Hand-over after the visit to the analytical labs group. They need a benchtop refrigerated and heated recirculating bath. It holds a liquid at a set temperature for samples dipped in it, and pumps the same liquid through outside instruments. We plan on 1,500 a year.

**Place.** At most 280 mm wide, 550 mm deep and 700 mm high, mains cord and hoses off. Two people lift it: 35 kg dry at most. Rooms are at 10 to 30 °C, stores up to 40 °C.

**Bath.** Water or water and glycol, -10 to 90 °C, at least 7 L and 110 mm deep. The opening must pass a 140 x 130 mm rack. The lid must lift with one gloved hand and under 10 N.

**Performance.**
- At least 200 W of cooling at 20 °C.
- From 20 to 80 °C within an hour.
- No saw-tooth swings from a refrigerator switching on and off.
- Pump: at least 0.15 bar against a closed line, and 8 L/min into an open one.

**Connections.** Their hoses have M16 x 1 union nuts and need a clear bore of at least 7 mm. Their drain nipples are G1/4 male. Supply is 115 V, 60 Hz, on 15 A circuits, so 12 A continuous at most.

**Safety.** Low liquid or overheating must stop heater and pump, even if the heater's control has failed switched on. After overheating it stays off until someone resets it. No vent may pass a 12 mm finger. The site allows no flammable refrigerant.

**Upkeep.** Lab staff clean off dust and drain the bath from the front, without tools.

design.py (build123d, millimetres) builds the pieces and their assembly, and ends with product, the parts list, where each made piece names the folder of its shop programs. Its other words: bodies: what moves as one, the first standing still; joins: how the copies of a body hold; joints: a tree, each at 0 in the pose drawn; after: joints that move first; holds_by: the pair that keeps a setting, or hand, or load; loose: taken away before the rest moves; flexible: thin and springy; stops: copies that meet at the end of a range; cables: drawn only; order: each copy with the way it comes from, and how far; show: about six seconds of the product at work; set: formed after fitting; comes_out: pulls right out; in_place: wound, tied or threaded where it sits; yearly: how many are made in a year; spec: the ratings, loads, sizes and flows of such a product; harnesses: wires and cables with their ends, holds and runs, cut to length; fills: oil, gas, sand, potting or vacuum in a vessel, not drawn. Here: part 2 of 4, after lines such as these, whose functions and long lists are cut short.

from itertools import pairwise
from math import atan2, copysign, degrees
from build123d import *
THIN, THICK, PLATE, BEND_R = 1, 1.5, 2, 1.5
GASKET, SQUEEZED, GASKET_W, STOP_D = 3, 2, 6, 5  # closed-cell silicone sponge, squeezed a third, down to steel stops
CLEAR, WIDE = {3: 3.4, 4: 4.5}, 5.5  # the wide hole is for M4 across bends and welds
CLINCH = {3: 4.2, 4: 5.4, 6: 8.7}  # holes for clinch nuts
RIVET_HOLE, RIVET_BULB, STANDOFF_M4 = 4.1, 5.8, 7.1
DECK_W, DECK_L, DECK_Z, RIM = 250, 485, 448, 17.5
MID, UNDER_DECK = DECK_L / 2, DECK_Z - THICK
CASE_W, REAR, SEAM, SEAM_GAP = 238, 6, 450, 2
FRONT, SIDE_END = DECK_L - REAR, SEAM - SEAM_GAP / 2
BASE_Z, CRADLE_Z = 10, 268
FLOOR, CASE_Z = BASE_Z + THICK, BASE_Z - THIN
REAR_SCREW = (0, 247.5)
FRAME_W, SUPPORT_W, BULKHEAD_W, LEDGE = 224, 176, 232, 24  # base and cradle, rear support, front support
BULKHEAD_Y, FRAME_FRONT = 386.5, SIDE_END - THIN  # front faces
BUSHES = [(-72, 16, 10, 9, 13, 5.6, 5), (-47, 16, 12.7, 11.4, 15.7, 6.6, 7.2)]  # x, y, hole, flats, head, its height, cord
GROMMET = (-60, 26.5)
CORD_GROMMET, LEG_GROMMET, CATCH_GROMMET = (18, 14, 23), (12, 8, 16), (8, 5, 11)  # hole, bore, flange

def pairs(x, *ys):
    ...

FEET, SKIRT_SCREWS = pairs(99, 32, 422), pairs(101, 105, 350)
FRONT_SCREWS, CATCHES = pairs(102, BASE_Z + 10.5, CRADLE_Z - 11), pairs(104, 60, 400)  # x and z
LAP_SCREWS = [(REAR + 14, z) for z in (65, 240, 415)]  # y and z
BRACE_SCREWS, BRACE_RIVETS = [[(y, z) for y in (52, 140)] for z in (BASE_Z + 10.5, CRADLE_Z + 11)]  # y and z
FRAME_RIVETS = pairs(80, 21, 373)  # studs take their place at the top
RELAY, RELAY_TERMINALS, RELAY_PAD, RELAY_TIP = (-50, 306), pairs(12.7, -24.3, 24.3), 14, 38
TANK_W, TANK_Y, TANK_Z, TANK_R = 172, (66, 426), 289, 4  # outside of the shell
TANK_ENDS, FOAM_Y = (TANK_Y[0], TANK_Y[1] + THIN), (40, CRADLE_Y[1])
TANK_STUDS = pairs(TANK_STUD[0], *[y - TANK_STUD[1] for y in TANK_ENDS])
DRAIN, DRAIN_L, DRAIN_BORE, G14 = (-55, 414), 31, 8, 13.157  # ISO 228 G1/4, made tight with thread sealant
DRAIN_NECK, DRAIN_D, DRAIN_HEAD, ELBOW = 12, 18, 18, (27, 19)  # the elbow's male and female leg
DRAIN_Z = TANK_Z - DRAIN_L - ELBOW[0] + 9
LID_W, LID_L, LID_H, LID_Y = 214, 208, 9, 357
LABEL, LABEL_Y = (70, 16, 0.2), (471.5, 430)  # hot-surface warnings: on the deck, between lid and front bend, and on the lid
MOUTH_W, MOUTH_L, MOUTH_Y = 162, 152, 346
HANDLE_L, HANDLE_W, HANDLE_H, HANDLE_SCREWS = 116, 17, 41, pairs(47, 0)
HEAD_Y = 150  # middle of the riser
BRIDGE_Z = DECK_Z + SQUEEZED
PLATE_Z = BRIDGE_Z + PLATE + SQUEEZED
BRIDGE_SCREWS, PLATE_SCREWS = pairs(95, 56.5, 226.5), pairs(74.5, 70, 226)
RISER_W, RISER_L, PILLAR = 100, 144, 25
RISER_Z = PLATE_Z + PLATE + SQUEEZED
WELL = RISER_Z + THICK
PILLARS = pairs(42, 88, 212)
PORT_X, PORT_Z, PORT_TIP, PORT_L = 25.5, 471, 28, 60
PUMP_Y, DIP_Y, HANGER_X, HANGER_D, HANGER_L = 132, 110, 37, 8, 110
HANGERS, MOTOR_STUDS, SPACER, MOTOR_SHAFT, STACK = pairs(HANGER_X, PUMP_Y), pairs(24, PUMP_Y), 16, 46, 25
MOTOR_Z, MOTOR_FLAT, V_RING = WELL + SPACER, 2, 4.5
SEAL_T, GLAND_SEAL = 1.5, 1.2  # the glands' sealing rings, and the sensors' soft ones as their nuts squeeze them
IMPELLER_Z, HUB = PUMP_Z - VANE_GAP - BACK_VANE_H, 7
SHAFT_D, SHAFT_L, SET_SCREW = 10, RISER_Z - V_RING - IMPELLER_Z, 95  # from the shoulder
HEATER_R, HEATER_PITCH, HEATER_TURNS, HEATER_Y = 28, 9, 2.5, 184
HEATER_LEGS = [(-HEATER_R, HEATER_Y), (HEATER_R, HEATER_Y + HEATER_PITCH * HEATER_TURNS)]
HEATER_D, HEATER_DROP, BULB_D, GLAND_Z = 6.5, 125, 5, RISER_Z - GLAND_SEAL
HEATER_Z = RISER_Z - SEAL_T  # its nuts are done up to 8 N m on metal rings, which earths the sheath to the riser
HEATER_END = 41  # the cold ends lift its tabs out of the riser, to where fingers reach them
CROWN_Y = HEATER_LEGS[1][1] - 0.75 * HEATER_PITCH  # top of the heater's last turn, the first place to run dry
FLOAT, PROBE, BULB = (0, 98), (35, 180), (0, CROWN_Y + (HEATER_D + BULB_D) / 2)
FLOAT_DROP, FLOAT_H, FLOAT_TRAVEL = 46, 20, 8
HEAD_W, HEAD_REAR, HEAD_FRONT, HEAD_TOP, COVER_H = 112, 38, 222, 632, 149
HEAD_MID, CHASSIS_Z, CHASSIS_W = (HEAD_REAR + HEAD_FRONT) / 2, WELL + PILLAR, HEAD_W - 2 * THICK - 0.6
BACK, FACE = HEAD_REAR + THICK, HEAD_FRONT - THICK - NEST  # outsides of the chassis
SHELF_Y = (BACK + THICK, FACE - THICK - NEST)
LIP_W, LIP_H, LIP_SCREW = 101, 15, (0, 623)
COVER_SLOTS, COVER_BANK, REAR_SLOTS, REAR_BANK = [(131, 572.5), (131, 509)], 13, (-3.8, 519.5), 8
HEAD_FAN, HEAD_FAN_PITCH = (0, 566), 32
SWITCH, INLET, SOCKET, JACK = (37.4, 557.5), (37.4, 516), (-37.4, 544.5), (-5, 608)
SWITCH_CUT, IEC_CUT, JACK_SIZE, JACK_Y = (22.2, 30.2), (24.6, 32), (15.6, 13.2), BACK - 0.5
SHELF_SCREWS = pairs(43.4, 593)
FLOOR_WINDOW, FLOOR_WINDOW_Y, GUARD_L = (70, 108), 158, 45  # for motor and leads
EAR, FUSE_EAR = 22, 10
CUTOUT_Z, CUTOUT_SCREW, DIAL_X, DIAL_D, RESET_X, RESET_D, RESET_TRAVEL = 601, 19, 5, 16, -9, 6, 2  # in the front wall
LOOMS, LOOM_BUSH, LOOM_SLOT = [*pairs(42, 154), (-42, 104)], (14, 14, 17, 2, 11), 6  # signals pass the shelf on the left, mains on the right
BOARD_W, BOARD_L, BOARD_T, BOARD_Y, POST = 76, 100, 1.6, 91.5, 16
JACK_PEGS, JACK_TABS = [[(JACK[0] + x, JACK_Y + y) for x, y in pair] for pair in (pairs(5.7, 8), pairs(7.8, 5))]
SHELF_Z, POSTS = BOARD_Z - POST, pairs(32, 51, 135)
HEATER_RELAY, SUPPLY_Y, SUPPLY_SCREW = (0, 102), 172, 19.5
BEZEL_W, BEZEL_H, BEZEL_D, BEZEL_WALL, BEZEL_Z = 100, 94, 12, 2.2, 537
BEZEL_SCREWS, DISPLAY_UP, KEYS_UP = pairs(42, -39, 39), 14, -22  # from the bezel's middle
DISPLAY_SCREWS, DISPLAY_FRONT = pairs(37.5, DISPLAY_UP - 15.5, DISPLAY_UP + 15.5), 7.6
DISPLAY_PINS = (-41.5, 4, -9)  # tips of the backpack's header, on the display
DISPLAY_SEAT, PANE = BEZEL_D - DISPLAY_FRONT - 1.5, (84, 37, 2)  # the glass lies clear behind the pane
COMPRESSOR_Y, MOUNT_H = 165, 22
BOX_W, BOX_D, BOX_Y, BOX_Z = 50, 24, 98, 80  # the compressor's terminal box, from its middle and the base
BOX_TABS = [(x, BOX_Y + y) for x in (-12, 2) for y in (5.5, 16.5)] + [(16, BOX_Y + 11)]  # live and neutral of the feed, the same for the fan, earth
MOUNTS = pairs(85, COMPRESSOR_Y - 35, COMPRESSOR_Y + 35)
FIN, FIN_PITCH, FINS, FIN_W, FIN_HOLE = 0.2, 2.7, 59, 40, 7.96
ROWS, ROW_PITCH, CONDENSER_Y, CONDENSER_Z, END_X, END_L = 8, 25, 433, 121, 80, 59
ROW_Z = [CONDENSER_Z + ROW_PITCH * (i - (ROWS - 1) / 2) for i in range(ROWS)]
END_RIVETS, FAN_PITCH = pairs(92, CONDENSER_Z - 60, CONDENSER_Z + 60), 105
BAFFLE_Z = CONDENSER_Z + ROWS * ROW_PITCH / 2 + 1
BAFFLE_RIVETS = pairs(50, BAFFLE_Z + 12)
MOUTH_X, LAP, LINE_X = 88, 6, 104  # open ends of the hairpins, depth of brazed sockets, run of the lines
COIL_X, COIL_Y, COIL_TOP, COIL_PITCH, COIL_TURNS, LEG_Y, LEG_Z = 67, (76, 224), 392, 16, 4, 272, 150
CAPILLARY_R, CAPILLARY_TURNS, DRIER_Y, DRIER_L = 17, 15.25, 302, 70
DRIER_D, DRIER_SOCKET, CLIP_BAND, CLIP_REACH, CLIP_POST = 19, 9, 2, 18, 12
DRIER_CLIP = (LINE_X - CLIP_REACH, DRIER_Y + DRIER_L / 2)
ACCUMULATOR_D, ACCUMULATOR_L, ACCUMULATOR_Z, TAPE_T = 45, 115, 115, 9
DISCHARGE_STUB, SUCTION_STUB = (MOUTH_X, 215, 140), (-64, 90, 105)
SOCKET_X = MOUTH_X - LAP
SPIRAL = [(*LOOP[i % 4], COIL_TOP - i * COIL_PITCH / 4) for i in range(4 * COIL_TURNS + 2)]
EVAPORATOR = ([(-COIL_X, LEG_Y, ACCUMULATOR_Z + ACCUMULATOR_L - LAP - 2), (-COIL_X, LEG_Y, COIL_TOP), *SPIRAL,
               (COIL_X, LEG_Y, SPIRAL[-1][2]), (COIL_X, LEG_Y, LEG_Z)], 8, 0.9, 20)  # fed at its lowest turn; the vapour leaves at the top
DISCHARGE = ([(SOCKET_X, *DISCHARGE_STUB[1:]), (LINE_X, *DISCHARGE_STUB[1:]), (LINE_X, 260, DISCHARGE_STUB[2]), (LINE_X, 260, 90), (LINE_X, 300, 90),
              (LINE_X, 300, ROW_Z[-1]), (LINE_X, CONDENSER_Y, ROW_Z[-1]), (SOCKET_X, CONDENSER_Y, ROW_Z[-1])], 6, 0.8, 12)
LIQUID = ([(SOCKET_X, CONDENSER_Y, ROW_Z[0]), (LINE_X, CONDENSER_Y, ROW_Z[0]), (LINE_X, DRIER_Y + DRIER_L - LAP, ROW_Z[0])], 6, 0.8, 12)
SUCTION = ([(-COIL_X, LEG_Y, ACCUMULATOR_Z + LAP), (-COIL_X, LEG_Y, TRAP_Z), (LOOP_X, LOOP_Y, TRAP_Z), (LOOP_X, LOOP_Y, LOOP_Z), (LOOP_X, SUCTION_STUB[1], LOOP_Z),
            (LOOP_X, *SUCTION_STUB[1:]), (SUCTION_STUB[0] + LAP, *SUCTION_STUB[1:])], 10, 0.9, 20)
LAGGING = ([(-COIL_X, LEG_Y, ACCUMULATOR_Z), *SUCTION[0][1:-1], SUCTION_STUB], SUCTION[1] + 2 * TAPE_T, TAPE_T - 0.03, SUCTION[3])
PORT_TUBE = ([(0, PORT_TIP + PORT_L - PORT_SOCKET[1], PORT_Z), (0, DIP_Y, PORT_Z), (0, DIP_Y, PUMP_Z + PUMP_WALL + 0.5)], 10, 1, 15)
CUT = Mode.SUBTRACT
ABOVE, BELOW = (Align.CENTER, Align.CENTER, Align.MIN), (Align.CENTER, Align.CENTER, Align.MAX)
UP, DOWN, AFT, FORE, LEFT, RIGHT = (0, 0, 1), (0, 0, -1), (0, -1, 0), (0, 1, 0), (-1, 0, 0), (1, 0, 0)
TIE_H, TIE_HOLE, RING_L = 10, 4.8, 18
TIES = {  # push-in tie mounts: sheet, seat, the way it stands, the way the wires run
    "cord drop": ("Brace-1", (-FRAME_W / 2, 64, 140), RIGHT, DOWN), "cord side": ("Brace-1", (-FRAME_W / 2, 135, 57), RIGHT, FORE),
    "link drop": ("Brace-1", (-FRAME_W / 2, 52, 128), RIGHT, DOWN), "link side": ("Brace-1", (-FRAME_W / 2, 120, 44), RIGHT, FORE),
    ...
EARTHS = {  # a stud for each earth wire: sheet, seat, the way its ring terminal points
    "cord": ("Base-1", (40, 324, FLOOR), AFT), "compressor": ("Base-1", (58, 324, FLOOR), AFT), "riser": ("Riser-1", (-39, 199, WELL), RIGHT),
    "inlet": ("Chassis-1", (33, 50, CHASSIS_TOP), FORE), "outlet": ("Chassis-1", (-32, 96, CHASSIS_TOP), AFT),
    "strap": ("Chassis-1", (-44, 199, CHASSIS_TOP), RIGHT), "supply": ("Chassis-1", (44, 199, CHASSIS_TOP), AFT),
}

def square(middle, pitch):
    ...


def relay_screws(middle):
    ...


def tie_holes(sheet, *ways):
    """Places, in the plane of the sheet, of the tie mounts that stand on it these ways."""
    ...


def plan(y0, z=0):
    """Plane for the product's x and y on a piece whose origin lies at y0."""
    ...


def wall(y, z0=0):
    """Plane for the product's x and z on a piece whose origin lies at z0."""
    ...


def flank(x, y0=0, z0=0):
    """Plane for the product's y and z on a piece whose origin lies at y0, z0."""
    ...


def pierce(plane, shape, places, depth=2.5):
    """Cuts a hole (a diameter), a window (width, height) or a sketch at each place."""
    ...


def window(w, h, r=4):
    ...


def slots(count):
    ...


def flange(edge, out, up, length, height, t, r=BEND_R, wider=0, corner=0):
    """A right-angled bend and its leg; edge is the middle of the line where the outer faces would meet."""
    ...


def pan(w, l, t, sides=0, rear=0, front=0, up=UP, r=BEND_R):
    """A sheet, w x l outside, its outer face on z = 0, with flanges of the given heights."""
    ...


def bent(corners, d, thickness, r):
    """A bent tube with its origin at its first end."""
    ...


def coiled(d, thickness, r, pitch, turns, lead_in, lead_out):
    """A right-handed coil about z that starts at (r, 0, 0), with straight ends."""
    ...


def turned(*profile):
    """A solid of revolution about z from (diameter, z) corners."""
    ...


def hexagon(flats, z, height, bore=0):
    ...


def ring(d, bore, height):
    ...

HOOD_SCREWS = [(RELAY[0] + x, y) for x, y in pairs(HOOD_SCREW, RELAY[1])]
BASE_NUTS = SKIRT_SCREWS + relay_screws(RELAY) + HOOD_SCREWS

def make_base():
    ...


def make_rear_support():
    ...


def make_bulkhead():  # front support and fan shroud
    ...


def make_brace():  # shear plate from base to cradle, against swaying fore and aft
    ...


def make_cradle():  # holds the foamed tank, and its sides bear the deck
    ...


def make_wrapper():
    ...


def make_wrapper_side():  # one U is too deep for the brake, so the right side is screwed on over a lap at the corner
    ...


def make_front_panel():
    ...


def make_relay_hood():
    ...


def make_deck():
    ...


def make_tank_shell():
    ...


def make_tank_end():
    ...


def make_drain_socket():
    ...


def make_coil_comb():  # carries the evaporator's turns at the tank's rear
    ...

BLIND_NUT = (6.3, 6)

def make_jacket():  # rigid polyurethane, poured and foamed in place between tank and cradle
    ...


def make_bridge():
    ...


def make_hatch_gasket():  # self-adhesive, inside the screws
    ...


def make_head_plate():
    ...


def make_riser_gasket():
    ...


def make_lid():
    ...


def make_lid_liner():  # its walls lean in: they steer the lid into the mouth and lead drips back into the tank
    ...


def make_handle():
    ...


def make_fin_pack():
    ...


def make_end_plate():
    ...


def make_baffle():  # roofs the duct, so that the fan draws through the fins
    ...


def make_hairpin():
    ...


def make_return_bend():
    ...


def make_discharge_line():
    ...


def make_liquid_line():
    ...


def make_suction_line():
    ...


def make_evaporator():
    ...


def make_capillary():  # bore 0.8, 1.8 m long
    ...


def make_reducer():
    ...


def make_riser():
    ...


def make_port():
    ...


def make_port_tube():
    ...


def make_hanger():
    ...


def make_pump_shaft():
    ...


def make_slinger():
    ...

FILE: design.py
def make_cover():
    length, bend = HEAD_FRONT - HEAD_REAR, BEND_R + THICK
    with BuildPart() as cover:
        add(pan(HEAD_W, length, THICK, sides=COVER_H, up=DOWN))
        for side in (-1, 1):
            end = side * length / 2
            pierce(Plane.XY, (HEAD_W - 2 * bend - 1, 2 * bend + 2), [(0, end)])  # reliefs beside the lip
            with Locations((0, end - side * (bend + 1))):
                Box(LIP_W, 2, THICK, align=BELOW)
            add(flange((0, end, 0), (0, side, 0), DOWN, LIP_W, LIP_H, THICK, corner=4))
            pierce(wall(end, HEAD_TOP), CLEAR[4], [LIP_SCREW])
            pierce(flank(side * HEAD_W / 2, HEAD_MID, HEAD_TOP), slots(COVER_BANK), COVER_SLOTS)
    return cover.part


def make_shelf():  # carries the board and spreads the heater relay's heat
    length, width, ear, top = SHELF_Y[1] - SHELF_Y[0], CHASSIS_W - 2, 28, plan(sum(SHELF_Y) / 2)
    with BuildPart() as shelf:
        Box(width, length - 2 * (BEND_R + THICK), THICK, align=ABOVE)
        for x, y in pairs((width - ear) / 2, -length / 2, length / 2):
            add(flange((x, y, 0), (0, y, 0), UP, ear, POST - 0.5, THICK))
        for y in (-length / 2, length / 2):
            pierce(wall(y, SHELF_Z), CLINCH[4], SHELF_SCREWS)
            pierce(Plane.XY, window(width - 2 * ear, 36), [(0, y)])
        pierce(top, CLINCH[3], POSTS)
        pierce(top, CLINCH[4], relay_screws(HEATER_RELAY))
        pierce(top, CLEAR[3], pairs(SUPPLY_SCREW, SUPPLY_Y))
        pierce(top, LOOM_BUSH[0], LOOMS)
        pierce(top, (LOOM_BUSH[0], LOOM_SLOT), [(copysign(width / 2, x), y) for x, y in LOOMS])  # the looms are laid in from the edge with their plugs on
        pierce(top, TIE_HOLE, tie_holes("Shelf-1", UP, DOWN))
    return shelf.part


def make_board():
    with BuildPart() as board:
        Box(BOARD_W, BOARD_L, BOARD_T, align=ABOVE)
        pierce(plan(BOARD_Y), 3.2, POSTS + JACK_PEGS)
        pierce(plan(BOARD_Y), 1.6, JACK_TABS)
    return board.part


def bezel_block(inset):
    with BuildPart(mode=Mode.PRIVATE) as block:
        extrude(window(BEZEL_W - 2 * inset, BEZEL_H - 2 * inset, 6 - inset), BEZEL_D - inset, taper=2)
        fillet(block.edges().group_by(Axis.Z)[-1], 3 - inset)
    return block.part


def make_bezel():
    inside = BEZEL_D - BEZEL_WALL
    with BuildPart() as bezel:
        add(bezel_block(0))
        add(bezel_block(BEZEL_WALL), mode=CUT)
        for places, d, pilot, height in ((BEZEL_SCREWS, 5.8, 2.3, inside), (DISPLAY_SCREWS, 4.4, 1.75, inside - DISPLAY_SEAT)):
            with Locations(*[(x, y, inside) for x, y in places]):
                Cone(d / 2, d / 2 + 0.15, height, align=BELOW)
                Cone(pilot / 2 + 0.05, pilot / 2 - 0.05, height, align=BELOW, mode=CUT)
        pierce(Plane.XY.offset(BEZEL_D), (71.9, 24.9), [(0, DISPLAY_UP)])
        pierce(Plane.XY.offset(BEZEL_D), window(16, 3, 1), [(0, KEYS_UP)])  # for the keypad's tail
    return bezel.part


def make_pane():  # bonded over the display's opening, against steam and blows
    with BuildPart() as pane:
        extrude(window(*PANE[:2]), PANE[2])
    return pane.part


# ---------------------------------------------------------------- bought parts, with the outlines and mountings usual for their kind and without their insides

def make_screw(d, length):
    """Cross-recessed pan head: ISO 7045, or a tapping screw where d isn't whole."""
    head, height = {2.2: (4.2, 1.8), 2.9: (5.5, 2.4), 3: (5.6, 2.4), 3.5: (6.6, 2.9), 4: (8, 3.1)}[d]
    tip, point = (0.2 * d, 0.8 * d) if d % 1 else (0.77 * d, 0.12 * d)
    with BuildPart() as screw:
        add(turned((0, -length), (tip, -length), (d, point - length), (d, 0), (head, 0), (head, height), (0, height)))
        fillet(screw.edges().filter_by(GeomType.CIRCLE).sort_by(Axis.Z)[-1], 0.6 * height)
        with Locations(Pos(0, 0, height), Location((0, 0, height), 90)):
            Box(head / 2, d / 5, height, mode=CUT)
    return screw.part


def make_bolt():
    with BuildPart() as bolt:
        add(hexagon(10, 0, 4))
        Cylinder(3, 30, align=BELOW)
    return bolt.part


def make_clinch_nut(d):
    body, height = {3: (6.3, 1.5), 4: (7.9, 2), 6: (11, 4)}[d]
    return turned((d, -0.9), (CLINCH[d], -0.9), (CLINCH[d], 0), (body, 0), (body, height), (d, height))


def make_blind_nut():
    body, height = BLIND_NUT
    return turned((3, -0.9), (CLINCH[3], -0.9), (CLINCH[3], 0), (body, 0), (body, height), (0, height), (0, height - 1), (3, height - 1))


def make_stud(d, length):
    return turned((0, 0), (d, 0), (d, length), (0, length))


def make_ball_stud():
    return turned((0, -0.9), (4, -0.9), (4, 0), (5, 0), (5, 5), (6.2, 6.2), (6.2, 7.4), (3, 10), (0, 10))


def make_lock_nut(d):
    flats, thread_h, height = {3: (5.5, 2.4, 4), 4: (7, 3.2, 5)}[d]
    with BuildPart() as nut:
        add([hexagon(flats, 0, thread_h, d), ring(flats - 0.7, d, height)])
    return nut.part


def make_rivet(grip):
    return turned((0, -grip - 4), (4.3, -grip - 4), (RIVET_BULB, -grip - 1.6), (RIVET_BULB, -grip), (4, -grip), (4, 0), (8.4, 0), (8.4, 0.6), (3, 1.7), (0, 1.7))


def make_foot():
    return turned((0, -BASE_Z), (21, -BASE_Z), (25, -2), (0, -2))


def make_foot_stud():
    return turned((0, -2), (25, -2), (25, 0), (6, 0), (6, 18), (0, 18))


def make_grommet(neck, bore, rim):
    return turned((bore, -2), (rim, -2), (rim, 0), (neck, 0), (neck, THIN), (rim, THIN), (rim, THIN + 2), (bore, THIN + 2))


def make_bushing(hole, flats, head, height, cord):  # opens along its slit, and shuts round a cord or loom that has its ends on
    with BuildPart() as bushing:
        add(turned((0, -8.4), (hole - 1.8, -8.4), (hole + 1, -THICK - 0.1), (hole - 0.2, -THICK - 0.1), (hole - 0.2, 0), (0, 0)))
        Box(2 * hole, flats - 0.2, 20, mode=Mode.INTERSECT)
        with BuildSketch():
            Circle(head / 2)
            Rectangle(head, flats + 2.4, mode=Mode.INTERSECT)
        extrude(amount=height)
        fillet(bushing.faces().sort_by(Axis.Z)[-1].edges(), 0.8)
        Cylinder(cord / 2, 20, mode=CUT)
        Box(head, 0.3, 20, align=(Align.MAX, Align.CENTER, Align.CENTER), mode=CUT)
    return bushing.part


def make_tie_mount():  # the wires lie along x on its bridge
    neck, barb = TIE_HOLE - 0.3, -THICK - 0.1
    with BuildPart() as mount:
        add(turned((0, barb - 3), (2.5, barb - 3), (TIE_HOLE + 1, barb), (neck, barb), (neck, 0), (0, 0)))
        Box(10, 3, 10, mode=Mode.INTERSECT)  # a split arrowhead
        Box(1.2, 10, 10, mode=CUT)
        Cylinder(5, 1.2, align=ABOVE)
        Box(7, 5, TIE_H, align=ABOVE)
        pierce(wall(0), (4, 2), [(0, TIE_H - 2.5)], 3)
    return mount.part


def make_edge_guard():  # the sheet's edge lies on z = 0
    with BuildPart() as guard:
        with Locations((0, 0, 1)):
            Box(GUARD_L, THICK + 2, 3.5, align=BELOW)
        Box(GUARD_L, THICK, 2.5, align=BELOW, mode=CUT)
    return guard.part


def make_ring_terminal():
    with BuildPart() as terminal:
        add(ring(8.5, 4.3, 0.8))
        with Locations((6, 0)):
            Box(5, 3.4, 0.8, align=ABOVE)
        with Locations((RING_L - 5, 0, 2.5)):
            Cylinder(2.45, 10, rotation=(0, 90, 0))
    return terminal.part


def make_compressor():
    with BuildPart() as compressor:
        with BuildSketch(Plane.XY.offset(14)):
            SlotOverall(190, 146, rotation=90)
        extrude(amount=165)
        fillet(compressor.edges().group_by(Axis.Z)[-1], 40)
        fillet(compressor.edges().group_by(Axis.Z)[0], 30)
        with BuildSketch(Plane.XY.offset(12)):
            RectangleRounded(196, 96, 12)
        extrude(amount=3)
        pierce(plan(COMPRESSOR_Y, 13), 16, MOUNTS)
        with Locations(Plane((0, BOX_Y, BOX_Z), LEFT, FORE)):
            Box(BOX_W, BOX_W, 10, align=BELOW)
            Box(BOX_W - 4, BOX_W / 2 - 2, BOX_D - 2, align=(Align.CENTER, Align.MIN, Align.MIN))  # start relay, overload and terminal board
        with Locations(*[(x, y, BOX_Z) for x, y in BOX_TABS]):
            Box(0.8, 6.3, 8, align=BELOW)
    return compressor.part


def make_terminal_cover():  # goes on over the plugged wires, which leave downward
    with BuildPart() as cover:
        Box(BOX_W, BOX_W, BOX_D, align=ABOVE)
        Box(BOX_W - 3, BOX_W - 3, BOX_D - 1.5, align=ABOVE, mode=CUT)
        pierce(wall(-BOX_W / 2), window(BOX_W - 8, 2 * BOX_D - 6), [(0, 0)])
    return cover.part


def make_compressor_stubs(shell):
    with BuildPart() as stubs:
        for (x, y, z), way, bore in ((DISCHARGE_STUB, RIGHT, DISCHARGE[1] + 0.2), (SUCTION_STUB, LEFT, SUCTION[1] + 0.2)):
            with Locations(Plane((x, y - COMPRESSOR_Y, z - FLOOR), z_dir=way)):
                Cylinder(bore / 2 + 1, 40, align=BELOW)
                Cylinder(bore / 2, 40, align=BELOW, mode=CUT)
        with Locations((20, -100, 120)):
            Cylinder(3, 50, rotation=(90, 0, 0))  # charging tube, pinched and brazed shut
        add(shell, mode=CUT)
    return stubs.part


def make_mount():
    return turned((9, 0), (24, 0), (24, 12), (16, 12), (16, 15), (21, 15), (21, MOUNT_H), (9, MOUNT_H))


def make_drier():
    return turned((2.1, 0), (5, 0), (5, 8), (DRIER_D, 16), (DRIER_D, DRIER_L - 16), (8, DRIER_L - 8), (8, DRIER_L), (6.2, DRIER_L), (6.2, DRIER_L - 9),
                  (17, DRIER_L - 17), (17, 17), (2.1, DRIER_SOCKET))


def make_drier_clip():
    r = DRIER_D / 2 + CLIP_BAND
    with BuildPart() as clip:
        with BuildSketch(Plane.XZ):
            with Locations((-6, 0)):
                Rectangle(CLIP_REACH + 6, CLIP_BAND, align=Align.MIN)
            with Locations((CLIP_REACH, r)):
                Circle(r)
                Circle(DRIER_D / 2, mode=CUT)
        extrude(amount=6, both=True)
        pierce(Plane.XY, CLEAR[4], [(0, 0)])
    return clip.part


def make_capillary_bed():
    height = ROW_Z[0] + CAPILLARY_R - FLOOR
    with BuildPart() as bed:
        Box(LINE_X - COIL_X - 2, 16, height, align=ABOVE)
        pierce(Plane.YZ, 2 * CAPILLARY_R + 1, [(0, height)], 30)
    return bed.part


ACCUMULATOR = [(12, 0), (12, 8), (ACCUMULATOR_D, 21), (ACCUMULATOR_D, ACCUMULATOR_L - 23), (12, ACCUMULATOR_L - 10), (12, ACCUMULATOR_L)]


def make_accumulator():  # the inlet at the top is belled; vapour leaves by the side hole of the standpipe, oil by its screened bleed hole
    top, bore, inlet, outlet = ACCUMULATOR_L, ACCUMULATOR_D - 2, EVAPORATOR[1] + 0.2, SUCTION[1] + 0.2
    with BuildPart() as accumulator:
        add(turned(*ACCUMULATOR, (11.4, top), (inlet, top - 2), (inlet, top - 11), (bore, top - 24), (bore, 22), (10, 9), (10, top - 20), (0, top - 20),
                   (0, top - 21), (8, top - 21), (8, LAP + 1), (outlet, LAP + 1), (outlet, 0)))
        pierce(flank(4), 7, [(0, top - 26)])
        pierce(flank(4), 0.5, [(0, 13)])
    return accumulator.part


def make_accumulator_lagging():
    leg = [(EVAPORATOR[1], ACCUMULATOR_L), (EVAPORATOR[1], CRADLE_Z - 2 - ACCUMULATOR_Z)]
    return turned(*[(d + 0.06, z) for d, z in ACCUMULATOR + leg], *[(d + 2 * TAPE_T, z) for d, z in ACCUMULATOR + leg][::-1])


def make_set_screw():
    with BuildPart() as screw:
        add(turned((0, -3), (2.3, -3), (3, -2.65), (3, 0), (0, 0)))
        add(hexagon(1.5, 0, -1.2), mode=CUT)
    return screw.part


def make_fan_frame(size, depth, pitch, hole, bore, hub):
    with BuildPart() as frame:
        with BuildSketch(Plane.XY, Plane.XY.offset(depth - 5)):
            RectangleRounded(size, size, 0.42 * (size - pitch))
        extrude(amount=5)
        Cylinder(size / 2 - 0.2, depth, align=ABOVE)
        Cylinder(bore / 2, depth, align=ABOVE, mode=CUT)
        Cylinder(hub / 2, 2, align=ABOVE)
        Cylinder(hub / 8, depth / 2, align=ABOVE)  # bearing tube
        with PolarLocations((bore + hub) / 4, 3, -90):
            Box((bore - hub) / 2 + 1, 3.8, 2, align=ABOVE)
        pierce(Plane.XY, hole, square((0, 0), pitch), depth)
    return frame.part


def make_fan_rotor(depth, bore, hub, blades):
    tall = depth - 3
    with BuildPart() as rotor:
        with Locations((0, 0, 2.4 + tall / 2)):
            with PolarLocations(bore / 4 + 1, blades):
                Box(bore / 2, 1.2 * tall, depth / 14, rotation=(45, 0, 0))
            Cylinder(bore / 2 - 0.8, tall, mode=Mode.INTERSECT)
            Cylinder(hub / 2, tall)
        Cylinder(hub / 8 + 0.04, depth / 2 + 0.1, align=ABOVE, mode=CUT)
    return rotor.part


def make_motor():
    middle = -2 - STACK / 2
    with BuildPart() as motor:
        with Locations((0, -10, middle)):
            Box(61, 64, STACK)  # laminations
        with Locations((0, -36, middle)):
            Box(35, 34, STACK + 22)  # coil
        with Locations((0, 0, middle)):
            Box(59, 13, STACK + 4)  # bearing brackets
            Box(36, 13, STACK + 18)
            Cylinder(8, STACK + 32)
            Cylinder(15, STACK + 4, mode=CUT)
            Cylinder(2.54, STACK + 40, mode=CUT)
        with Locations(*[(x, 0) for x, _ in MOTOR_STUDS]):
            Cylinder(2, 25, align=ABOVE)
        with Locations(*[(x, y, -STACK - 13) for x, y in pairs(9, -36)]):
            Box(6.3, 0.8, 8, align=BELOW)
    return motor.part

def make_motor_rotor():
    end, back = -STACK - 30, -STACK - 3.5
    with BuildPart() as rotor:
        add(turned((0, end), (14, end), (14, end + 8), (5, end + 8), (5, back), (29.4, back), (29.4, -0.5), (5, -0.5),
                   (5, MOTOR_SHAFT - 0.8), (3.4, MOTOR_SHAFT), (0, MOTOR_SHAFT)))
        with Locations((MOTOR_FLAT + 1, 0, MOTOR_SHAFT)):
            Box(2, 5, 14, align=BELOW, mode=CUT)  # for the set screw
        with Locations((0, 0, end + 4)), PolarLocations(15.5, 5):  # its own cooling fan
            Box(19, 11, 0.8, rotation=(35, 0, 0))
    return rotor.part


def make_v_ring():  # stretched onto the motor's shaft; its lip presses on the riser's floor and keeps vapour out of the head
    return turned((4.7, 0), (6.6, 0), (8.6, 3.3), (6, 3.3), (9, V_RING - 0.2), (8.6, V_RING + 0.2), (7.4, V_RING + 0.2), (4.7, 3.9))


def make_heater():
    drop = HEATER_DROP
    with BuildPart() as heater:
        add(Plane((0, 0, -drop), LEFT, FORE) * mirror(coiled(HEATER_D, 0, HEATER_R, HEATER_PITCH, HEATER_TURNS, drop, drop), Plane.XZ, mode=Mode.PRIVATE))
        with Locations(*[(x, y - HEATER_Y) for x, y in HEATER_LEGS]):
            add(hexagon(13, -4, 4))
            Cylinder(5, 7, align=ABOVE)  # gland
            Cylinder(HEATER_D / 2, HEATER_END - 11, align=ABOVE)
            Cylinder(2.8, HEATER_END - 7, align=ABOVE)
            Box(4.8, 0.8, HEATER_END, align=ABOVE)
    return heater.part


def make_probe(length=110, d=3):
    with BuildPart() as probe:
        add(turned((0, -length), (d, -length), (d, -8), (8, -8), (8, 0), (4.4, 0), (4.4, 14), (0, 14)))
        add(hexagon(12, 0, 4))
    return probe.part


CUTOUT_PINS = [(-28, y, -22) for y in (-7, 7)]


def make_cutout():  # its face on z = 0, seen from the front
    with BuildPart() as cutout:
        extrude(window(48, 28, 3), -30)
        with Locations(*CUTOUT_PINS):
            Box(8, 0.8, 6.3)
        pierce(Plane.XY, 4, pairs(CUTOUT_SCREW, 0), 6)
        pierce(Plane.XY, 6.1, [(-DIAL_X, 0)], 8)
        pierce(Plane.XY, RESET_D + 0.1, [(-RESET_X, 0)], 7)
        with Locations((-RESET_X, 0, -7)):
            Cylinder(RESET_D / 2 + 1.1, 1 + RESET_TRAVEL, align=BELOW, mode=CUT)
    return cutout.part


def make_dial():  # set with a coin, a tick for each 10 C
    with BuildPart() as dial:
        add(turned((0, -8), (6, -8), (6, 0.2), (DIAL_D, 0.2), (DIAL_D, 4), (0, 4)))
        with Locations((0, 0, 4)):
            Box(1.6, 9, 4, mode=CUT)
            with PolarLocations(DIAL_D / 2, 9, 90, 270):
                Box(4, 0.5, 0.6, mode=CUT)
    return dial.part


def make_reset_button():
    return turned((0, -8), (RESET_D + 2, -8), (RESET_D + 2, -7), (RESET_D, -7), (RESET_D, 7.5), (RESET_D - 1, 8), (0, 8))


def make_bulb_tie():  # lies slantwise round the crossing of bulb and sheath
    with BuildPart() as tie:
        path = window(1.4 * HEATER_D + 2, HEATER_D + BULB_D + 0.8, 3).wire()
        with BuildSketch(Plane(path @ 0, z_dir=path % 0)):
            Circle(0.4)
        sweep(path=path)
    return tie.part


def make_float_stem():
    top, low = -FLOAT_DROP, -FLOAT_DROP - FLOAT_H - FLOAT_TRAVEL
    with BuildPart() as stem:
        add(turned((0, low - 2), (13, low - 2), (13, low), (7, low), (7, top), (13, top), (13, top + 2), (7, top + 2), (7, 0), (8, 0), (8, 9), (0, 9)))
        add(hexagon(12, -4, 4))
    return stem.part


def make_elbow():
    male, female = ELBOW
    with BuildPart() as elbow:
        Box(18, 18, 18)
        Cylinder(G14 / 2, male, align=ABOVE)
        with Locations(Plane((0, 0, 0), RIGHT, FORE)):
            Cylinder(8.75, female, align=ABOVE)
            add(turned((0, -5), (9, -5), (9, female - 10), (G14, female - 10), (G14, female), (0, female)), mode=CUT)
        Cylinder(DRAIN_BORE / 2, male, align=ABOVE, mode=CUT)
    return elbow.part


def make_drain_plug():
    with BuildPart() as plug:
        add(turned((0, -8), (G14, -8), (G14, 0), (20, 0), (20, 8), (0, 8)))
        with Locations((0, 0, 2)), PolarLocations(10.5, 12):
            Cylinder(1.5, 6, align=ABOVE, mode=CUT)
    return plug.part


def make_valve():
    with BuildPart() as body:
        with Locations(Plane.YZ):
            add(turned((0, -21), (G14, -21), (G14, -12), (19, -12), (19, 21), (G14, 21), (G14, 12), (0, 12)))
            add([hexagon(20, -12, 5), hexagon(20, 12, 9, G14)])
        Cylinder(5, 16.7, align=ABOVE)
        Cylinder(DRAIN_BORE / 2, 42, rotation=(0, 90, 0), mode=CUT)
        Sphere(6.25, mode=CUT)
        Cylinder(2.55, 27, align=ABOVE, mode=CUT)
    return body.part


def make_valve_handle():
    with BuildPart() as handle:
        Sphere(6.2)
        Cylinder(2.5, 18, align=ABOVE)
        Cylinder(DRAIN_BORE / 2, 20, rotation=(90, 0, 0), mode=CUT)
        with BuildSketch(Plane.XY.offset(17)):
            Circle(5)
            with Locations((0, -22)):
                SlotOverall(46, 7, rotation=90)
        extrude(amount=4)
    return handle.part


def make_relay():
    with BuildPart() as relay:
        Box(45, 60, 23, align=ABOVE)
        pierce(Plane.XY.offset(23), (10, 23), [(0, -30), (0, 30)], 20)
        pierce(Plane.XY.offset(23), (11, 23), pairs(12.7, -30, 30), 9)
        with Locations(*[(x, y, RELAY_PAD) for x, y in RELAY_TERMINALS]):
            Cylinder(4, 3.8, align=ABOVE)  # terminal screws
        pierce(Plane.XY, CLEAR[4], relay_screws((0, 0)), 4)
    return relay.part


def make_compressor_relay():  # its tabs are plugged at the hood's open ends: control at the rear, mains at the front
    with BuildPart() as relay:
        add(make_relay())
        for x, y in RELAY_TERMINALS:
            with Locations((x, (y + copysign(RELAY_TIP, y)) / 2, RELAY_PAD)):
                Box(6.3 if y > 0 else 2.8, RELAY_TIP - abs(y), 0.8, align=ABOVE)
    return relay.part


BLOCK_TABS, RELAY_TABS, FUSE_TABS = [(7 * i, y) for y in (-6, 6) for i in range(-2, 3)], pairs(10, -7, 7), [(0, -14), (0, 14)]
BLOCK, SAFETY_BLOCK, FUSE_UP = (34, 22, 10), (32, 27, 28), 9


def make_tab_block(size, tabs, narrow=0):
    """A body with two ears and upright push-on tabs: the terminal block, or the safety relay with two narrow ones for its coil."""
    with BuildPart() as block:
        Box(*size, align=ABOVE)
        extrude(window(2 * EAR + 8, 10, 3), 2)
        pierce(Plane.XY, CLEAR[3], pairs(EAR, 0))
        for i, (x, y) in enumerate(tabs):
            with Locations((x, y, size[2])):
                Box(0.8, 4.8 if i < narrow else 6.3, 8, align=ABOVE)
    return block.part


def make_fuse_holder():
    with BuildPart() as holder:
        Box(12, 32, 4, align=ABOVE)
        Box(FUSE_EAR + 4, 10, 2, align=(Align.MIN, Align.CENTER, Align.MIN))
        with Locations((0, -7.5), (0, 7.5)):
            Box(6.4, 4, FUSE_UP + 1.4, align=ABOVE)  # spring clips
        pierce(wall(0), 5.2, [(0, FUSE_UP)], 10)
        pierce(Plane.XY, CLEAR[3], [(FUSE_EAR, 0)])
        with Locations(*FUSE_TABS):
            Box(6.3, 0.8, 12, align=ABOVE)
    return holder.part


SUPPLY_TERMINALS, SUPPLY_PAD = [(24, 7.62 * i) for i in range(-2, 3)], 16


def make_supply():
    with BuildPart() as supply:
        Box(62.5, 51, 28, align=ABOVE)
        pierce(Plane.XY.offset(28), (28, 51), [(31.25, 0)], 12)  # the terminals' step
        with Locations(*[(x, y, SUPPLY_PAD) for x, y in SUPPLY_TERMINALS]):
            Cylinder(2.7, 3, align=ABOVE)  # terminal screws
        pierce(Plane.XY, 3, pairs(SUPPLY_SCREW, 0), 4)
    return supply.part


def panel_part(cut, depth, tabs):
    """Flange, body, snaps and push-on tabs of a mains part in the rear wall."""
    with BuildPart(mode=Mode.PRIVATE) as body:
        extrude(window(28, 36, 2), 2.5)
        chamfer(body.edges().group_by(Axis.Z)[-1], 0.6)
        Box(cut[0] - 0.3, cut[1] - 0.3, depth, align=BELOW)
        with BuildSketch(Plane.YZ):
            Polygon((cut[1] / 2 - 0.5, -THICK - 0.1), (cut[1] / 2 - 0.5, -9), (cut[1] / 2 + 0.6, -THICK - 0.1), align=None)
            mirror(about=Plane.YZ)
        extrude(amount=4, both=True)
        with Locations(*[(x, y, -depth) for x, y in tabs]):
            Box(0.8, 6.3, 8, align=BELOW)
    return body.part


PINS, SWITCH_TABS, BEHIND = [(4, -6.5), (4, 6.5), (-4, 0)], pairs(5.5, -8, 8), 17  # live, neutral, earth of an IEC 60320 inlet
OUTLET_PINS = [(-x, y) for x, y in PINS]


def make_switch():
    with BuildPart() as housing:
        add(panel_part(SWITCH_CUT, BEHIND, SWITCH_TABS))
        extrude(window(24, 30, 2), 4)
        pierce(Plane.XY, (20.4, 26.4), [(0, 0)], 5)
        pierce(Plane.YZ, 2.1, [(0, 1.5)], 11.2)
    return housing.part


def make_rocker():  # off
    with BuildPart() as rocker:
        with BuildSketch(Plane.YZ):
            Polygon((0, 4), (-13, 6), (-13, -2), (13, -2), (13, 6), align=None, rotation=8)
            Circle(12.9, mode=Mode.INTERSECT)
        extrude(amount=10, both=True)
        Cylinder(1, 22, rotation=(0, 90, 0))
    return rocker.part


def make_inlet():
    with BuildPart() as inlet:
        add(panel_part(IEC_CUT, BEHIND, PINS))
        pierce(Plane.XY, window(21, 29, 3), [(0, 0)], BEHIND - 1.5)
        with Locations(*[(x, y, -2) for x, y in PINS]):
            Box(2, 5, 14, align=BELOW)
    return inlet.part


def plug_face(grow=0):
    with BuildSketch(mode=Mode.PRIVATE) as face:
        Rectangle(19 + grow, 27 + grow)
        chamfer(face.vertices().group_by(Axis.X)[-1], 5)
        fillet(face.vertices(), 2)
    return face.sketch


def make_outlet():
    with BuildPart() as outlet:
        add(panel_part(IEC_CUT, BEHIND, OUTLET_PINS))
        pierce(Plane.XY, plug_face(), [(0, 0)], 14)
    return outlet.part


PLUG_OUT, PLUG_DROP, BOOT_OUT = 23.5, 30, 25


def make_power_plug():
    with BuildPart() as plug:
        with Locations((0, -2, 22)):
            Box(15, 31, 18)
        fillet(plug.edges(), 3)
        extrude(Pos(0, 0, 2.5) * plug_face(3), 13, taper=4)
        extrude(Pos(0, 0, 2.5) * plug_face(0.06), -16)
        with Locations(Plane((0, -PLUG_DROP, PLUG_OUT), RIGHT, FORE)):  # ribbed cord guard
            Cone(5.8, 7.3, 15, align=ABOVE)
            with Locations((0, 0, 2.5), (0, 0, 6.5)):
                add(ring(16, 10, 1.3), mode=CUT)
    return plug.part


def make_jack():
    with BuildPart() as jack:
        Box(*JACK_SIZE, 18, align=BELOW)
        pierce(Plane.XY, (11.9, 8.2), [(0, 1)], 14)
        pierce(Plane.XY.offset(-6), (6, 3), [(0, -3.5)], 4)  # the latch's pocket
    return jack.part


def make_signal_plug():
    with BuildPart() as plug:
        with Locations((0, 1, 8)):
            Box(12, 10, BOOT_OUT - 8, align=ABOVE)
        fillet(plug.edges(), 1.2)
        with Locations(*[(x, 1, z) for x, z in pairs(6, 14, 16, 18, 20, 22)]):
            Box(1.2, 6.5, 0.9, mode=CUT)
        with Locations((0, 1, -3)):
            Box(11.7, 8, 22)
        with BuildSketch(Plane.YZ):
            Polygon((-3, -2.1), (-3.7, -2.1), (-3, -9), align=None)
        extrude(amount=2.8, both=True)
    return plug.part


def make_display():
    with BuildPart() as display:
        Box(80, 36, 1.6, align=BELOW)
        Box(71.3, 24.3, DISPLAY_FRONT, align=ABOVE)
        with Locations((-12, 4)):
            Box(42, 19, 10.5, align=BELOW)
        with Locations(DISPLAY_PINS), GridLocations(0, 2.54, 1, 4):
            Box(9, 0.64, 0.64, align=(Align.MIN, Align.CENTER, Align.CENTER))
        pierce(plan(DISPLAY_UP), 2.5, DISPLAY_SCREWS)
    return display.part


def make_keypad():
    with BuildPart() as keypad:
        extrude(window(69, 20, 2), 0.8)
        with BuildSketch():
            with GridLocations(16, 0, 4, 1):
                RectangleRounded(12, 12, 2)
        extrude(amount=1.2)
    return keypad.part


def make_warning_label():
    with BuildPart() as label:
        extrude(window(*LABEL[:2], 2), LABEL[2])
    return label.part


# ---------------------------------------------------------------- assembly

def on(x, y, z, way=UP, across=RIGHT):
    return Plane((x, y, z), across, way).location


def level(places, z, way=UP):
    return [on(x, y, z, way) for x, y in places]


def facing(places, y, way=AFT):
    return [on(x, y, z, way) for x, z in places]


def flanking(places, x, way=1, sides=(-1, 1)):
    return [on(side * x, y, z, (side * way, 0, 0), FORE) for side in sides for y, z in places]


LID_Z, PLATE_TOP = DECK_Z + LID_H, PLATE_Z + PLATE
FAN_Y, FAN_DEPTH, FAN_SCREWS = BULKHEAD_Y - THICK, 38, square((0, CONDENSER_Z), FAN_PITCH)
VALVE = (DRAIN[0], DRAIN[1] + ELBOW[1] + 12, DRAIN_Z)
SPOUT = (DRAIN[0], VALVE[1] + 21, DRAIN_Z)
PIVOT = (SWITCH[0], BACK - 1.5, SWITCH[1])
EARTH_SEATS = [on(*seat, UP, way) for _, seat, way in EARTHS.values()]
STRIP_Z, STRIP_T = 420, CASE_W / 2 - THIN - FRAME_W / 2 + 0.3  # foam strips press the sides' lips against the deck's rim; drawn squeezed

if __name__ == "__main__":
    m3x8, m3x12, m4x8, m4x12 = make_screw(3, 8), make_screw(3, 12), make_screw(4, 8), make_screw(4, 12)
    m3x16, handle_screw, bezel_screw, display_screw = make_screw(3, 16), make_screw(3.5, 13), make_screw(2.9, 9.5), make_screw(2.2, 6.5)
    lock3, lock4, nut4, nut8, nut10 = make_lock_nut(3), make_lock_nut(4), hexagon(7, 0, 3.2, 4), hexagon(13, 0, 4, 8), hexagon(14, 0, 3, 10)
    clinch4, clinch6 = make_clinch_nut(4), make_clinch_nut(6)
    base_rivet, rivet = make_rivet(2 * THICK), make_rivet(THICK + THIN)
    foot, foot_stud, mount, bolt, terminal = make_foot(), make_foot_stud(), make_mount(), make_bolt(), make_ring_terminal()
    compressor, end_plate, hairpin, return_bend = make_compressor(), make_end_plate(), make_hairpin(), make_return_bend()
    port, port_tube, hanger = make_port(), make_port_tube(), make_hanger()
    hatch_gasket, stop = make_hatch_gasket(), ring(STOP_D, 3.2, SQUEEZED)
    m4x6, washer4, brace, tank_end, tie_mount = make_screw(4, 6), ring(9, 4.3, 0.8), make_brace(), make_tank_end(), make_tie_mount()
    bezel, jack = on(0, FACE, BEZEL_Z, FORE, LEFT), on(JACK[0], JACK_Y, JACK[1], AFT)
    fan, head_fan, motor = on(0, FAN_Y - FAN_DEPTH, CONDENSER_Z, FORE, LEFT), on(HEAD_FAN[0], BACK + THICK, HEAD_FAN[1], FORE), on(0, PUMP_Y, MOTOR_Z, DOWN)
    assembly = Compound(children=[
        Pos(0, MID, BASE_Z) * make_base(),  # Base-1
        *[p * clinch6 for p in level(FEET, FLOOR) + level(MOUNTS, BASE_Z, DOWN)],  # Clinch nut M6
        *[p * clinch4 for p in level(BASE_NUTS[:4], FLOOR) + level(BASE_NUTS[4:], BASE_Z, DOWN)],  # Base nut
        *[p * clinch4 for p in facing(FRONT_SCREWS[:2], FRAME_FRONT - THICK) + facing(FRONT_SCREWS[2:], FRAME_FRONT - THIN) + facing([REAR_SCREW], REAR + THIN + THICK, FORE)],  # Panel nut
        *[p * foot for p in level(FEET, BASE_Z)],  # Foot
        *[p * foot_stud for p in level(FEET, BASE_Z)],  # Foot stud
        Pos(0, REAR + THIN, FLOOR) * make_rear_support(),  # Rear support-1
        Pos(0, BULKHEAD_Y, FLOOR) * make_bulkhead(),  # Bulkhead-1
        *[p * base_rivet for p in level(FRAME_RIVETS, BASE_Z, DOWN)],  # Base rivet
        *[p * rivet for p in flanking(BRACE_RIVETS, FRAME_W / 2 + THICK) + facing(END_RIVETS + BAFFLE_RIVETS, FAN_Y)],  # Rivet
        *[on(x, *[(a + b) / 2 for a, b in zip(BRACE_SCREWS[0], BRACE_RIVETS[1])], RIGHT, FORE) * brace for x in (-FRAME_W / 2 - THICK, FRAME_W / 2)],  # Brace
        *[p * clinch4 for p in flanking(BRACE_SCREWS, FRAME_W / 2 - THICK, -1)],  # Brace nut
        *[p * m4x8 for p in flanking(BRACE_SCREWS, FRAME_W / 2 + THICK)],  # Brace screw
        *[p * make_stud(4, 12) for p in level(FRAME_RIVETS, CRADLE_Z + THIN, DOWN)],  # Cradle stud
        *[p * washer4 for p in level(FRAME_RIVETS, CRADLE_Z - THICK, DOWN) + level(TANK_STUDS, CRADLE_Z, DOWN)],  # Cradle washer
        *[p * lock4 for p in level(FRAME_RIVETS, CRADLE_Z - THICK - 0.8, DOWN) + level(TANK_STUDS, CRADLE_Z - 0.8, DOWN)],  # Cradle nut
        fan * make_fan_frame(120, FAN_DEPTH, FAN_PITCH, 4.3, 115, 64),  # Condenser fan-1
        fan * make_fan_rotor(FAN_DEPTH, 115, 64, 5),  # Condenser fan rotor-1
        *[p * make_stud(4, 16) for p in facing(FAN_SCREWS, BULKHEAD_Y)],  # Fan stud
        *[p * lock4 for p in facing(FAN_SCREWS, FAN_Y - 5)],  # Fan nut
        on(-((FINS - 1) * FIN_PITCH + FIN) / 2, CONDENSER_Y, CONDENSER_Z, RIGHT, FORE) * make_fin_pack(),  # Fin pack-1
        *[Pos(side * END_X, BULKHEAD_Y, CONDENSER_Z) * Rot(0, 90 - 90 * side, 0) * end_plate for side in (-1, 1)],  # End plate
        Pos(0, BULKHEAD_Y, BAFFLE_Z) * make_baffle(),  # Baffle-1
        *[Pos(MOUTH_X, CONDENSER_Y, z) * hairpin for z in ROW_Z[::2]],  # Hairpin
        *[Pos(SOCKET_X, CONDENSER_Y, z) * return_bend for z in ROW_Z[1:-1:2]],  # Return bend
        Pos(0, COMPRESSOR_Y, FLOOR) * compressor,  # Compressor-1
        Pos(0, COMPRESSOR_Y, FLOOR) * make_compressor_stubs(compressor),  # Compressor stubs-1
        on(0, COMPRESSOR_Y + BOX_Y, FLOOR + BOX_Z, FORE, LEFT) * make_terminal_cover(),  # Terminal cover-1
        *[p * mount for p in level(MOUNTS, FLOOR)],  # Mount
        *[p * ring(9, 6.6, MOUNT_H) for p in level(MOUNTS, FLOOR)],  # Mount sleeve
        *[p * ring(18, 6.4, 1.6) for p in level(MOUNTS, FLOOR + MOUNT_H)],  # Mount washer
        *[p * bolt for p in level(MOUNTS, FLOOR + MOUNT_H + 1.6)],  # Mount bolt
        Pos(DISCHARGE[0][0]) * make_discharge_line(),  # Discharge line-1
        Pos(LIQUID[0][0]) * make_liquid_line(),  # Liquid line-1
        on(LINE_X, DRIER_Y, ROW_Z[0], FORE) * make_drier(),  # Drier-1
        Pos(*DRIER_CLIP, BASE_Z) * ring(STANDOFF_M4, 4, CLIP_POST),  # Clip post-1
        Pos(*DRIER_CLIP, BASE_Z + CLIP_POST) * make_drier_clip(),  # Drier clip-1
        Pos(*DRIER_CLIP, BASE_Z + CLIP_POST + CLIP_BAND) * m4x8,  # Clip screw-1
        Pos((LINE_X + COIL_X) / 2, LEG_Y + CAPILLARY_R, FLOOR) * make_capillary_bed(),  # Capillary bed-1
        on(LINE_X, LEG_Y + CAPILLARY_R, ROW_Z[0] + CAPILLARY_R, LEFT, DOWN) * make_capillary(),  # Capillary-1
        Pos(COIL_X, LEG_Y, LEG_Z) * make_reducer(),  # Reducer-1
        Pos(EVAPORATOR[0][0]) * make_evaporator(),  # Evaporator-1
        Pos(-COIL_X, LEG_Y, ACCUMULATOR_Z) * make_accumulator(),  # Accumulator-1
        Pos(-COIL_X, LEG_Y, ACCUMULATOR_Z) * make_accumulator_lagging(),  # Accumulator lagging-1
        Pos(SUCTION[0][0]) * make_suction_line(),  # Suction line-1
        Pos(LAGGING[0][0]) * bent(*LAGGING),  # Lagging-1
        Pos(COIL_X, LEG_Y, LEG_Z) * ring(EVAPORATOR[1] + 2 * TAPE_T, EVAPORATOR[1] + 0.06, CRADLE_Z - 2 - LEG_Z),  # Inlet lagging-1
        Pos(*RELAY, FLOOR) * make_compressor_relay(),  # Compressor relay-1
        on(*HEATER_RELAY, SHELF_Z, DOWN) * make_relay(),  # Relay-1
        *[p * m4x8 for p in level(relay_screws(RELAY), FLOOR + 3) + level(relay_screws(HEATER_RELAY), SHELF_Z - 3, DOWN)],  # Relay screw
        Pos(*RELAY, FLOOR) * make_relay_hood(),  # Relay hood-1
        *[p * m4x6 for p in level(HOOD_SCREWS, FLOOR + THIN)],  # Hood screw
        *[p * Pos(0, 0, -THICK) * make_stud(4, 10) for p in EARTH_SEATS],  # Earth stud
        *[p * terminal for p in EARTH_SEATS],  # Earth terminal
        *[p * Pos(0, 0, 0.8) * ring(7.6, 4.1, 0.9) for p in EARTH_SEATS],  # Earth washer
        *[p * Pos(0, 0, 1.7) * nut4 for p in EARTH_SEATS],  # Earth nut
        *[on(*seat, way, along) * tie_mount for _, seat, way, along in TIES.values()],  # Tie mount
        Pos(0, MID, CRADLE_Z) * make_cradle(),  # Cradle-1
        Pos(*GROMMET, CRADLE_Z) * make_grommet(*CORD_GROMMET),  # Grommet-1
        *[p * make_grommet(*LEG_GROMMET) for p in level(pairs(COIL_X, LEG_Y), CRADLE_Z)],  # Leg grommet
        Pos(0, sum(TANK_Y) / 2, TANK_Z) * make_tank_shell(),  # Tank shell-1
        *[on(0, y, TANK_Z, AFT) * tank_end for y in TANK_ENDS],  # Tank end
        *[p * make_stud(4, 12) for p in level(TANK_STUDS, CRADLE_Z + 2 * THIN, DOWN)],  # Tank stud
        on(*DRAIN, TANK_Z, DOWN) * make_drain_socket(),  # Drain socket-1
        Pos(*DRAIN, DRAIN_Z) * make_elbow(),  # Drain elbow-1
        on(-THICK / 2, TANK_Y[0], (COIL_TOP + SPIRAL[-1][2]) / 2, RIGHT, FORE) * make_coil_comb(),  # Coil comb-1
        on(*VALVE, UP, FORE) * make_valve(),  # Drain valve-1
        on(*VALVE, UP, FORE) * make_valve_handle(),  # Drain valve handle-1
        on(*SPOUT, FORE) * make_drain_plug(),  # Drain plug-1
        Pos(0, MID, CRADLE_Z + THIN) * make_jacket(),  # Jacket-1
        Pos(0, MID, DECK_Z) * make_deck(),  # Deck-1
        *[p * make_blind_nut() for p in level(BRIDGE_SCREWS, UNDER_DECK, DOWN)],  # Deck nut
        Pos(*BUSHES[0][:2], DECK_Z) * make_bushing(*BUSHES[0][2:]),  # Signal bushing-1
        Pos(*BUSHES[1][:2], DECK_Z) * make_bushing(*BUSHES[1][2:]),  # Cord bushing-1
        Pos(0, REAR, CASE_Z) * make_wrapper(),  # Wrapper-1
        Pos(0, REAR, CASE_Z) * make_wrapper_side(),  # Wrapper side-1
        Pos(0, FRONT, CASE_Z) * make_front_panel(),  # Front panel-1
        *[p * m4x8 for p in facing(FRONT_SCREWS, SIDE_END, FORE) + facing([REAR_SCREW], REAR) + level(SKIRT_SCREWS, CASE_Z, DOWN)],  # Panel screw
        *[p * clinch4 for p in flanking(LAP_SCREWS, CASE_W / 2 - 2 * THIN, -1, [1])],  # Lap nut
        *[p * m4x6 for p in flanking(LAP_SCREWS, CASE_W / 2, 1, [1])],  # Lap screw
        *[p * Box(340, 12, STRIP_T, align=ABOVE) for p in flanking([(MID - 15, STRIP_Z)], FRAME_W / 2)],  # Foam strip
        *[p * make_grommet(*CATCH_GROMMET) for p in facing(CATCHES, SIDE_END)],  # Catch grommet
        *[p * make_ball_stud() for p in facing(CATCHES, SIDE_END + SEAM_GAP)],  # Ball stud
        Pos(0, LID_Y, LID_Z) * make_lid(),  # Lid-1
        Pos(0, MOUTH_Y, LID_Z - THIN) * make_lid_liner(),  # Lid liner-1
        Pos(0, LID_Y, LID_Z) * make_handle(),  # Handle-1
        *[Pos(0, LID_Y) * p * handle_screw for p in level(HANDLE_SCREWS, LID_Z - 2 * THIN, DOWN)],  # Handle screw
        *[Pos(0, y, z) * make_warning_label() for y, z in zip(LABEL_Y, (DECK_Z, LID_Z))],  # Warning label
        *[Pos(0, HEAD_Y, z) * hatch_gasket for z in (DECK_Z, BRIDGE_Z + PLATE)],  # Hatch gasket
        *[p * stop for p in level(PILLARS, PLATE_TOP)],  # Gasket stop
        *[p * ring(CLINCH[4], 3.6, PLATE + SQUEEZED) for p in level(BRIDGE_SCREWS, BRIDGE_Z + PLATE, DOWN)],  # Bridge spacer
        Pos(0, HEAD_Y, BRIDGE_Z) * make_bridge(),  # Bridge-1

        *[p * ring(CLINCH[3], 3, PLATE + SQUEEZED) for p in level(PLATE_SCREWS, BRIDGE_Z)],  # Bridge standoff
        Pos(0, HEAD_Y, PLATE_Z) * make_head_plate(),  # Head plate-1
        *[p * m3x8 for p in level(BRIDGE_SCREWS, BRIDGE_Z + PLATE)],  # Bridge screw
        *[p * ring(6, 3.2, 0.5) for p in level(PLATE_SCREWS, PLATE_TOP)],  # Plate washer
        *[p * m3x8 for p in level(PLATE_SCREWS, PLATE_TOP + 0.5)],  # Plate screw
        Pos(0, HEAD_Y, RISER_Z - (GASKET + SQUEEZED) / 2) * make_riser_gasket(),  # Riser gasket-1
        Pos(0, HEAD_Y, RISER_Z) * make_riser(),  # Riser-1
        *[p * hexagon(5.5, 0, PILLAR, 3) for p in level(PILLARS, WELL)],  # Pillar
        *[p * m3x12 for p in level(PILLARS, PLATE_Z, DOWN)],  # Riser screw
        *[p * port for p in facing(pairs(PORT_X, PORT_Z), PORT_TIP, FORE)],  # Port
        *[Pos(x, *PORT_TUBE[0][0][1:]) * port_tube for x in (-PORT_X, PORT_X)],  # Port tube
        Pos(0, HEATER_Y, HEATER_Z) * make_heater(),  # Heater-1
        *[p * nut10 for p in level(HEATER_LEGS, WELL)],  # Heater nut
        Pos(*FLOAT, GLAND_Z) * make_float_stem(),  # Float switch-1
        Pos(*FLOAT, GLAND_Z - FLOAT_DROP - FLOAT_H - FLOAT_TRAVEL) * ring(24, 7.6, FLOAT_H),  # Float-1
        Pos(*PROBE, WELL + GLAND_SEAL) * make_probe(),  # Probe-1
        Pos(*BULB, WELL + GLAND_SEAL) * make_probe(135, BULB_D),  # Cut-out bulb-1
        on(0, CROWN_Y + BULB_D / 2, HEATER_Z - HEATER_DROP + HEATER_R, (-1, 0, 1), (1, 0, 1)) * make_bulb_tie(),  # Bulb tie-1
        *[p * ring(14, 10.2, SEAL_T) for p in level(HEATER_LEGS, RISER_Z, DOWN)],  # Heater seal
        *[p * ring(12, 8.2, SEAL_T) for p in level([FLOAT], RISER_Z, DOWN) + level([PROBE, BULB], WELL)],  # Sensor seal
        *[p * nut8 for p in level([FLOAT], WELL) + level([PROBE, BULB], RISER_Z, DOWN)],  # Sensor nut
        motor * make_motor(),  # Pump motor-1
        motor * Rot(0, 0, -135) * make_motor_rotor(),  # Pump motor rotor-1
        *[p * ring(8, 4.3, SPACER) for p in level(MOTOR_STUDS, WELL)],  # Motor spacer
        *[p * lock4 for p in level(MOTOR_STUDS, RISER_Z, DOWN)],  # Motor nut
        Pos(0, PUMP_Y, RISER_Z - V_RING) * make_v_ring(),  # V-ring-1
        Pos(0, PUMP_Y, IMPELLER_Z + SET_SCREW + 6) * make_slinger(),  # Slinger-1
        Pos(0, PUMP_Y, IMPELLER_Z) * Rot(0, 0, 135) * make_pump_shaft(),  # Pump shaft-1
        Pos(0, PUMP_Y, IMPELLER_Z) * Rot(0, 0, 135) * on(MOTOR_FLAT + 3, 0, SET_SCREW, RIGHT, FORE) * make_set_screw(),  # Set screw-1
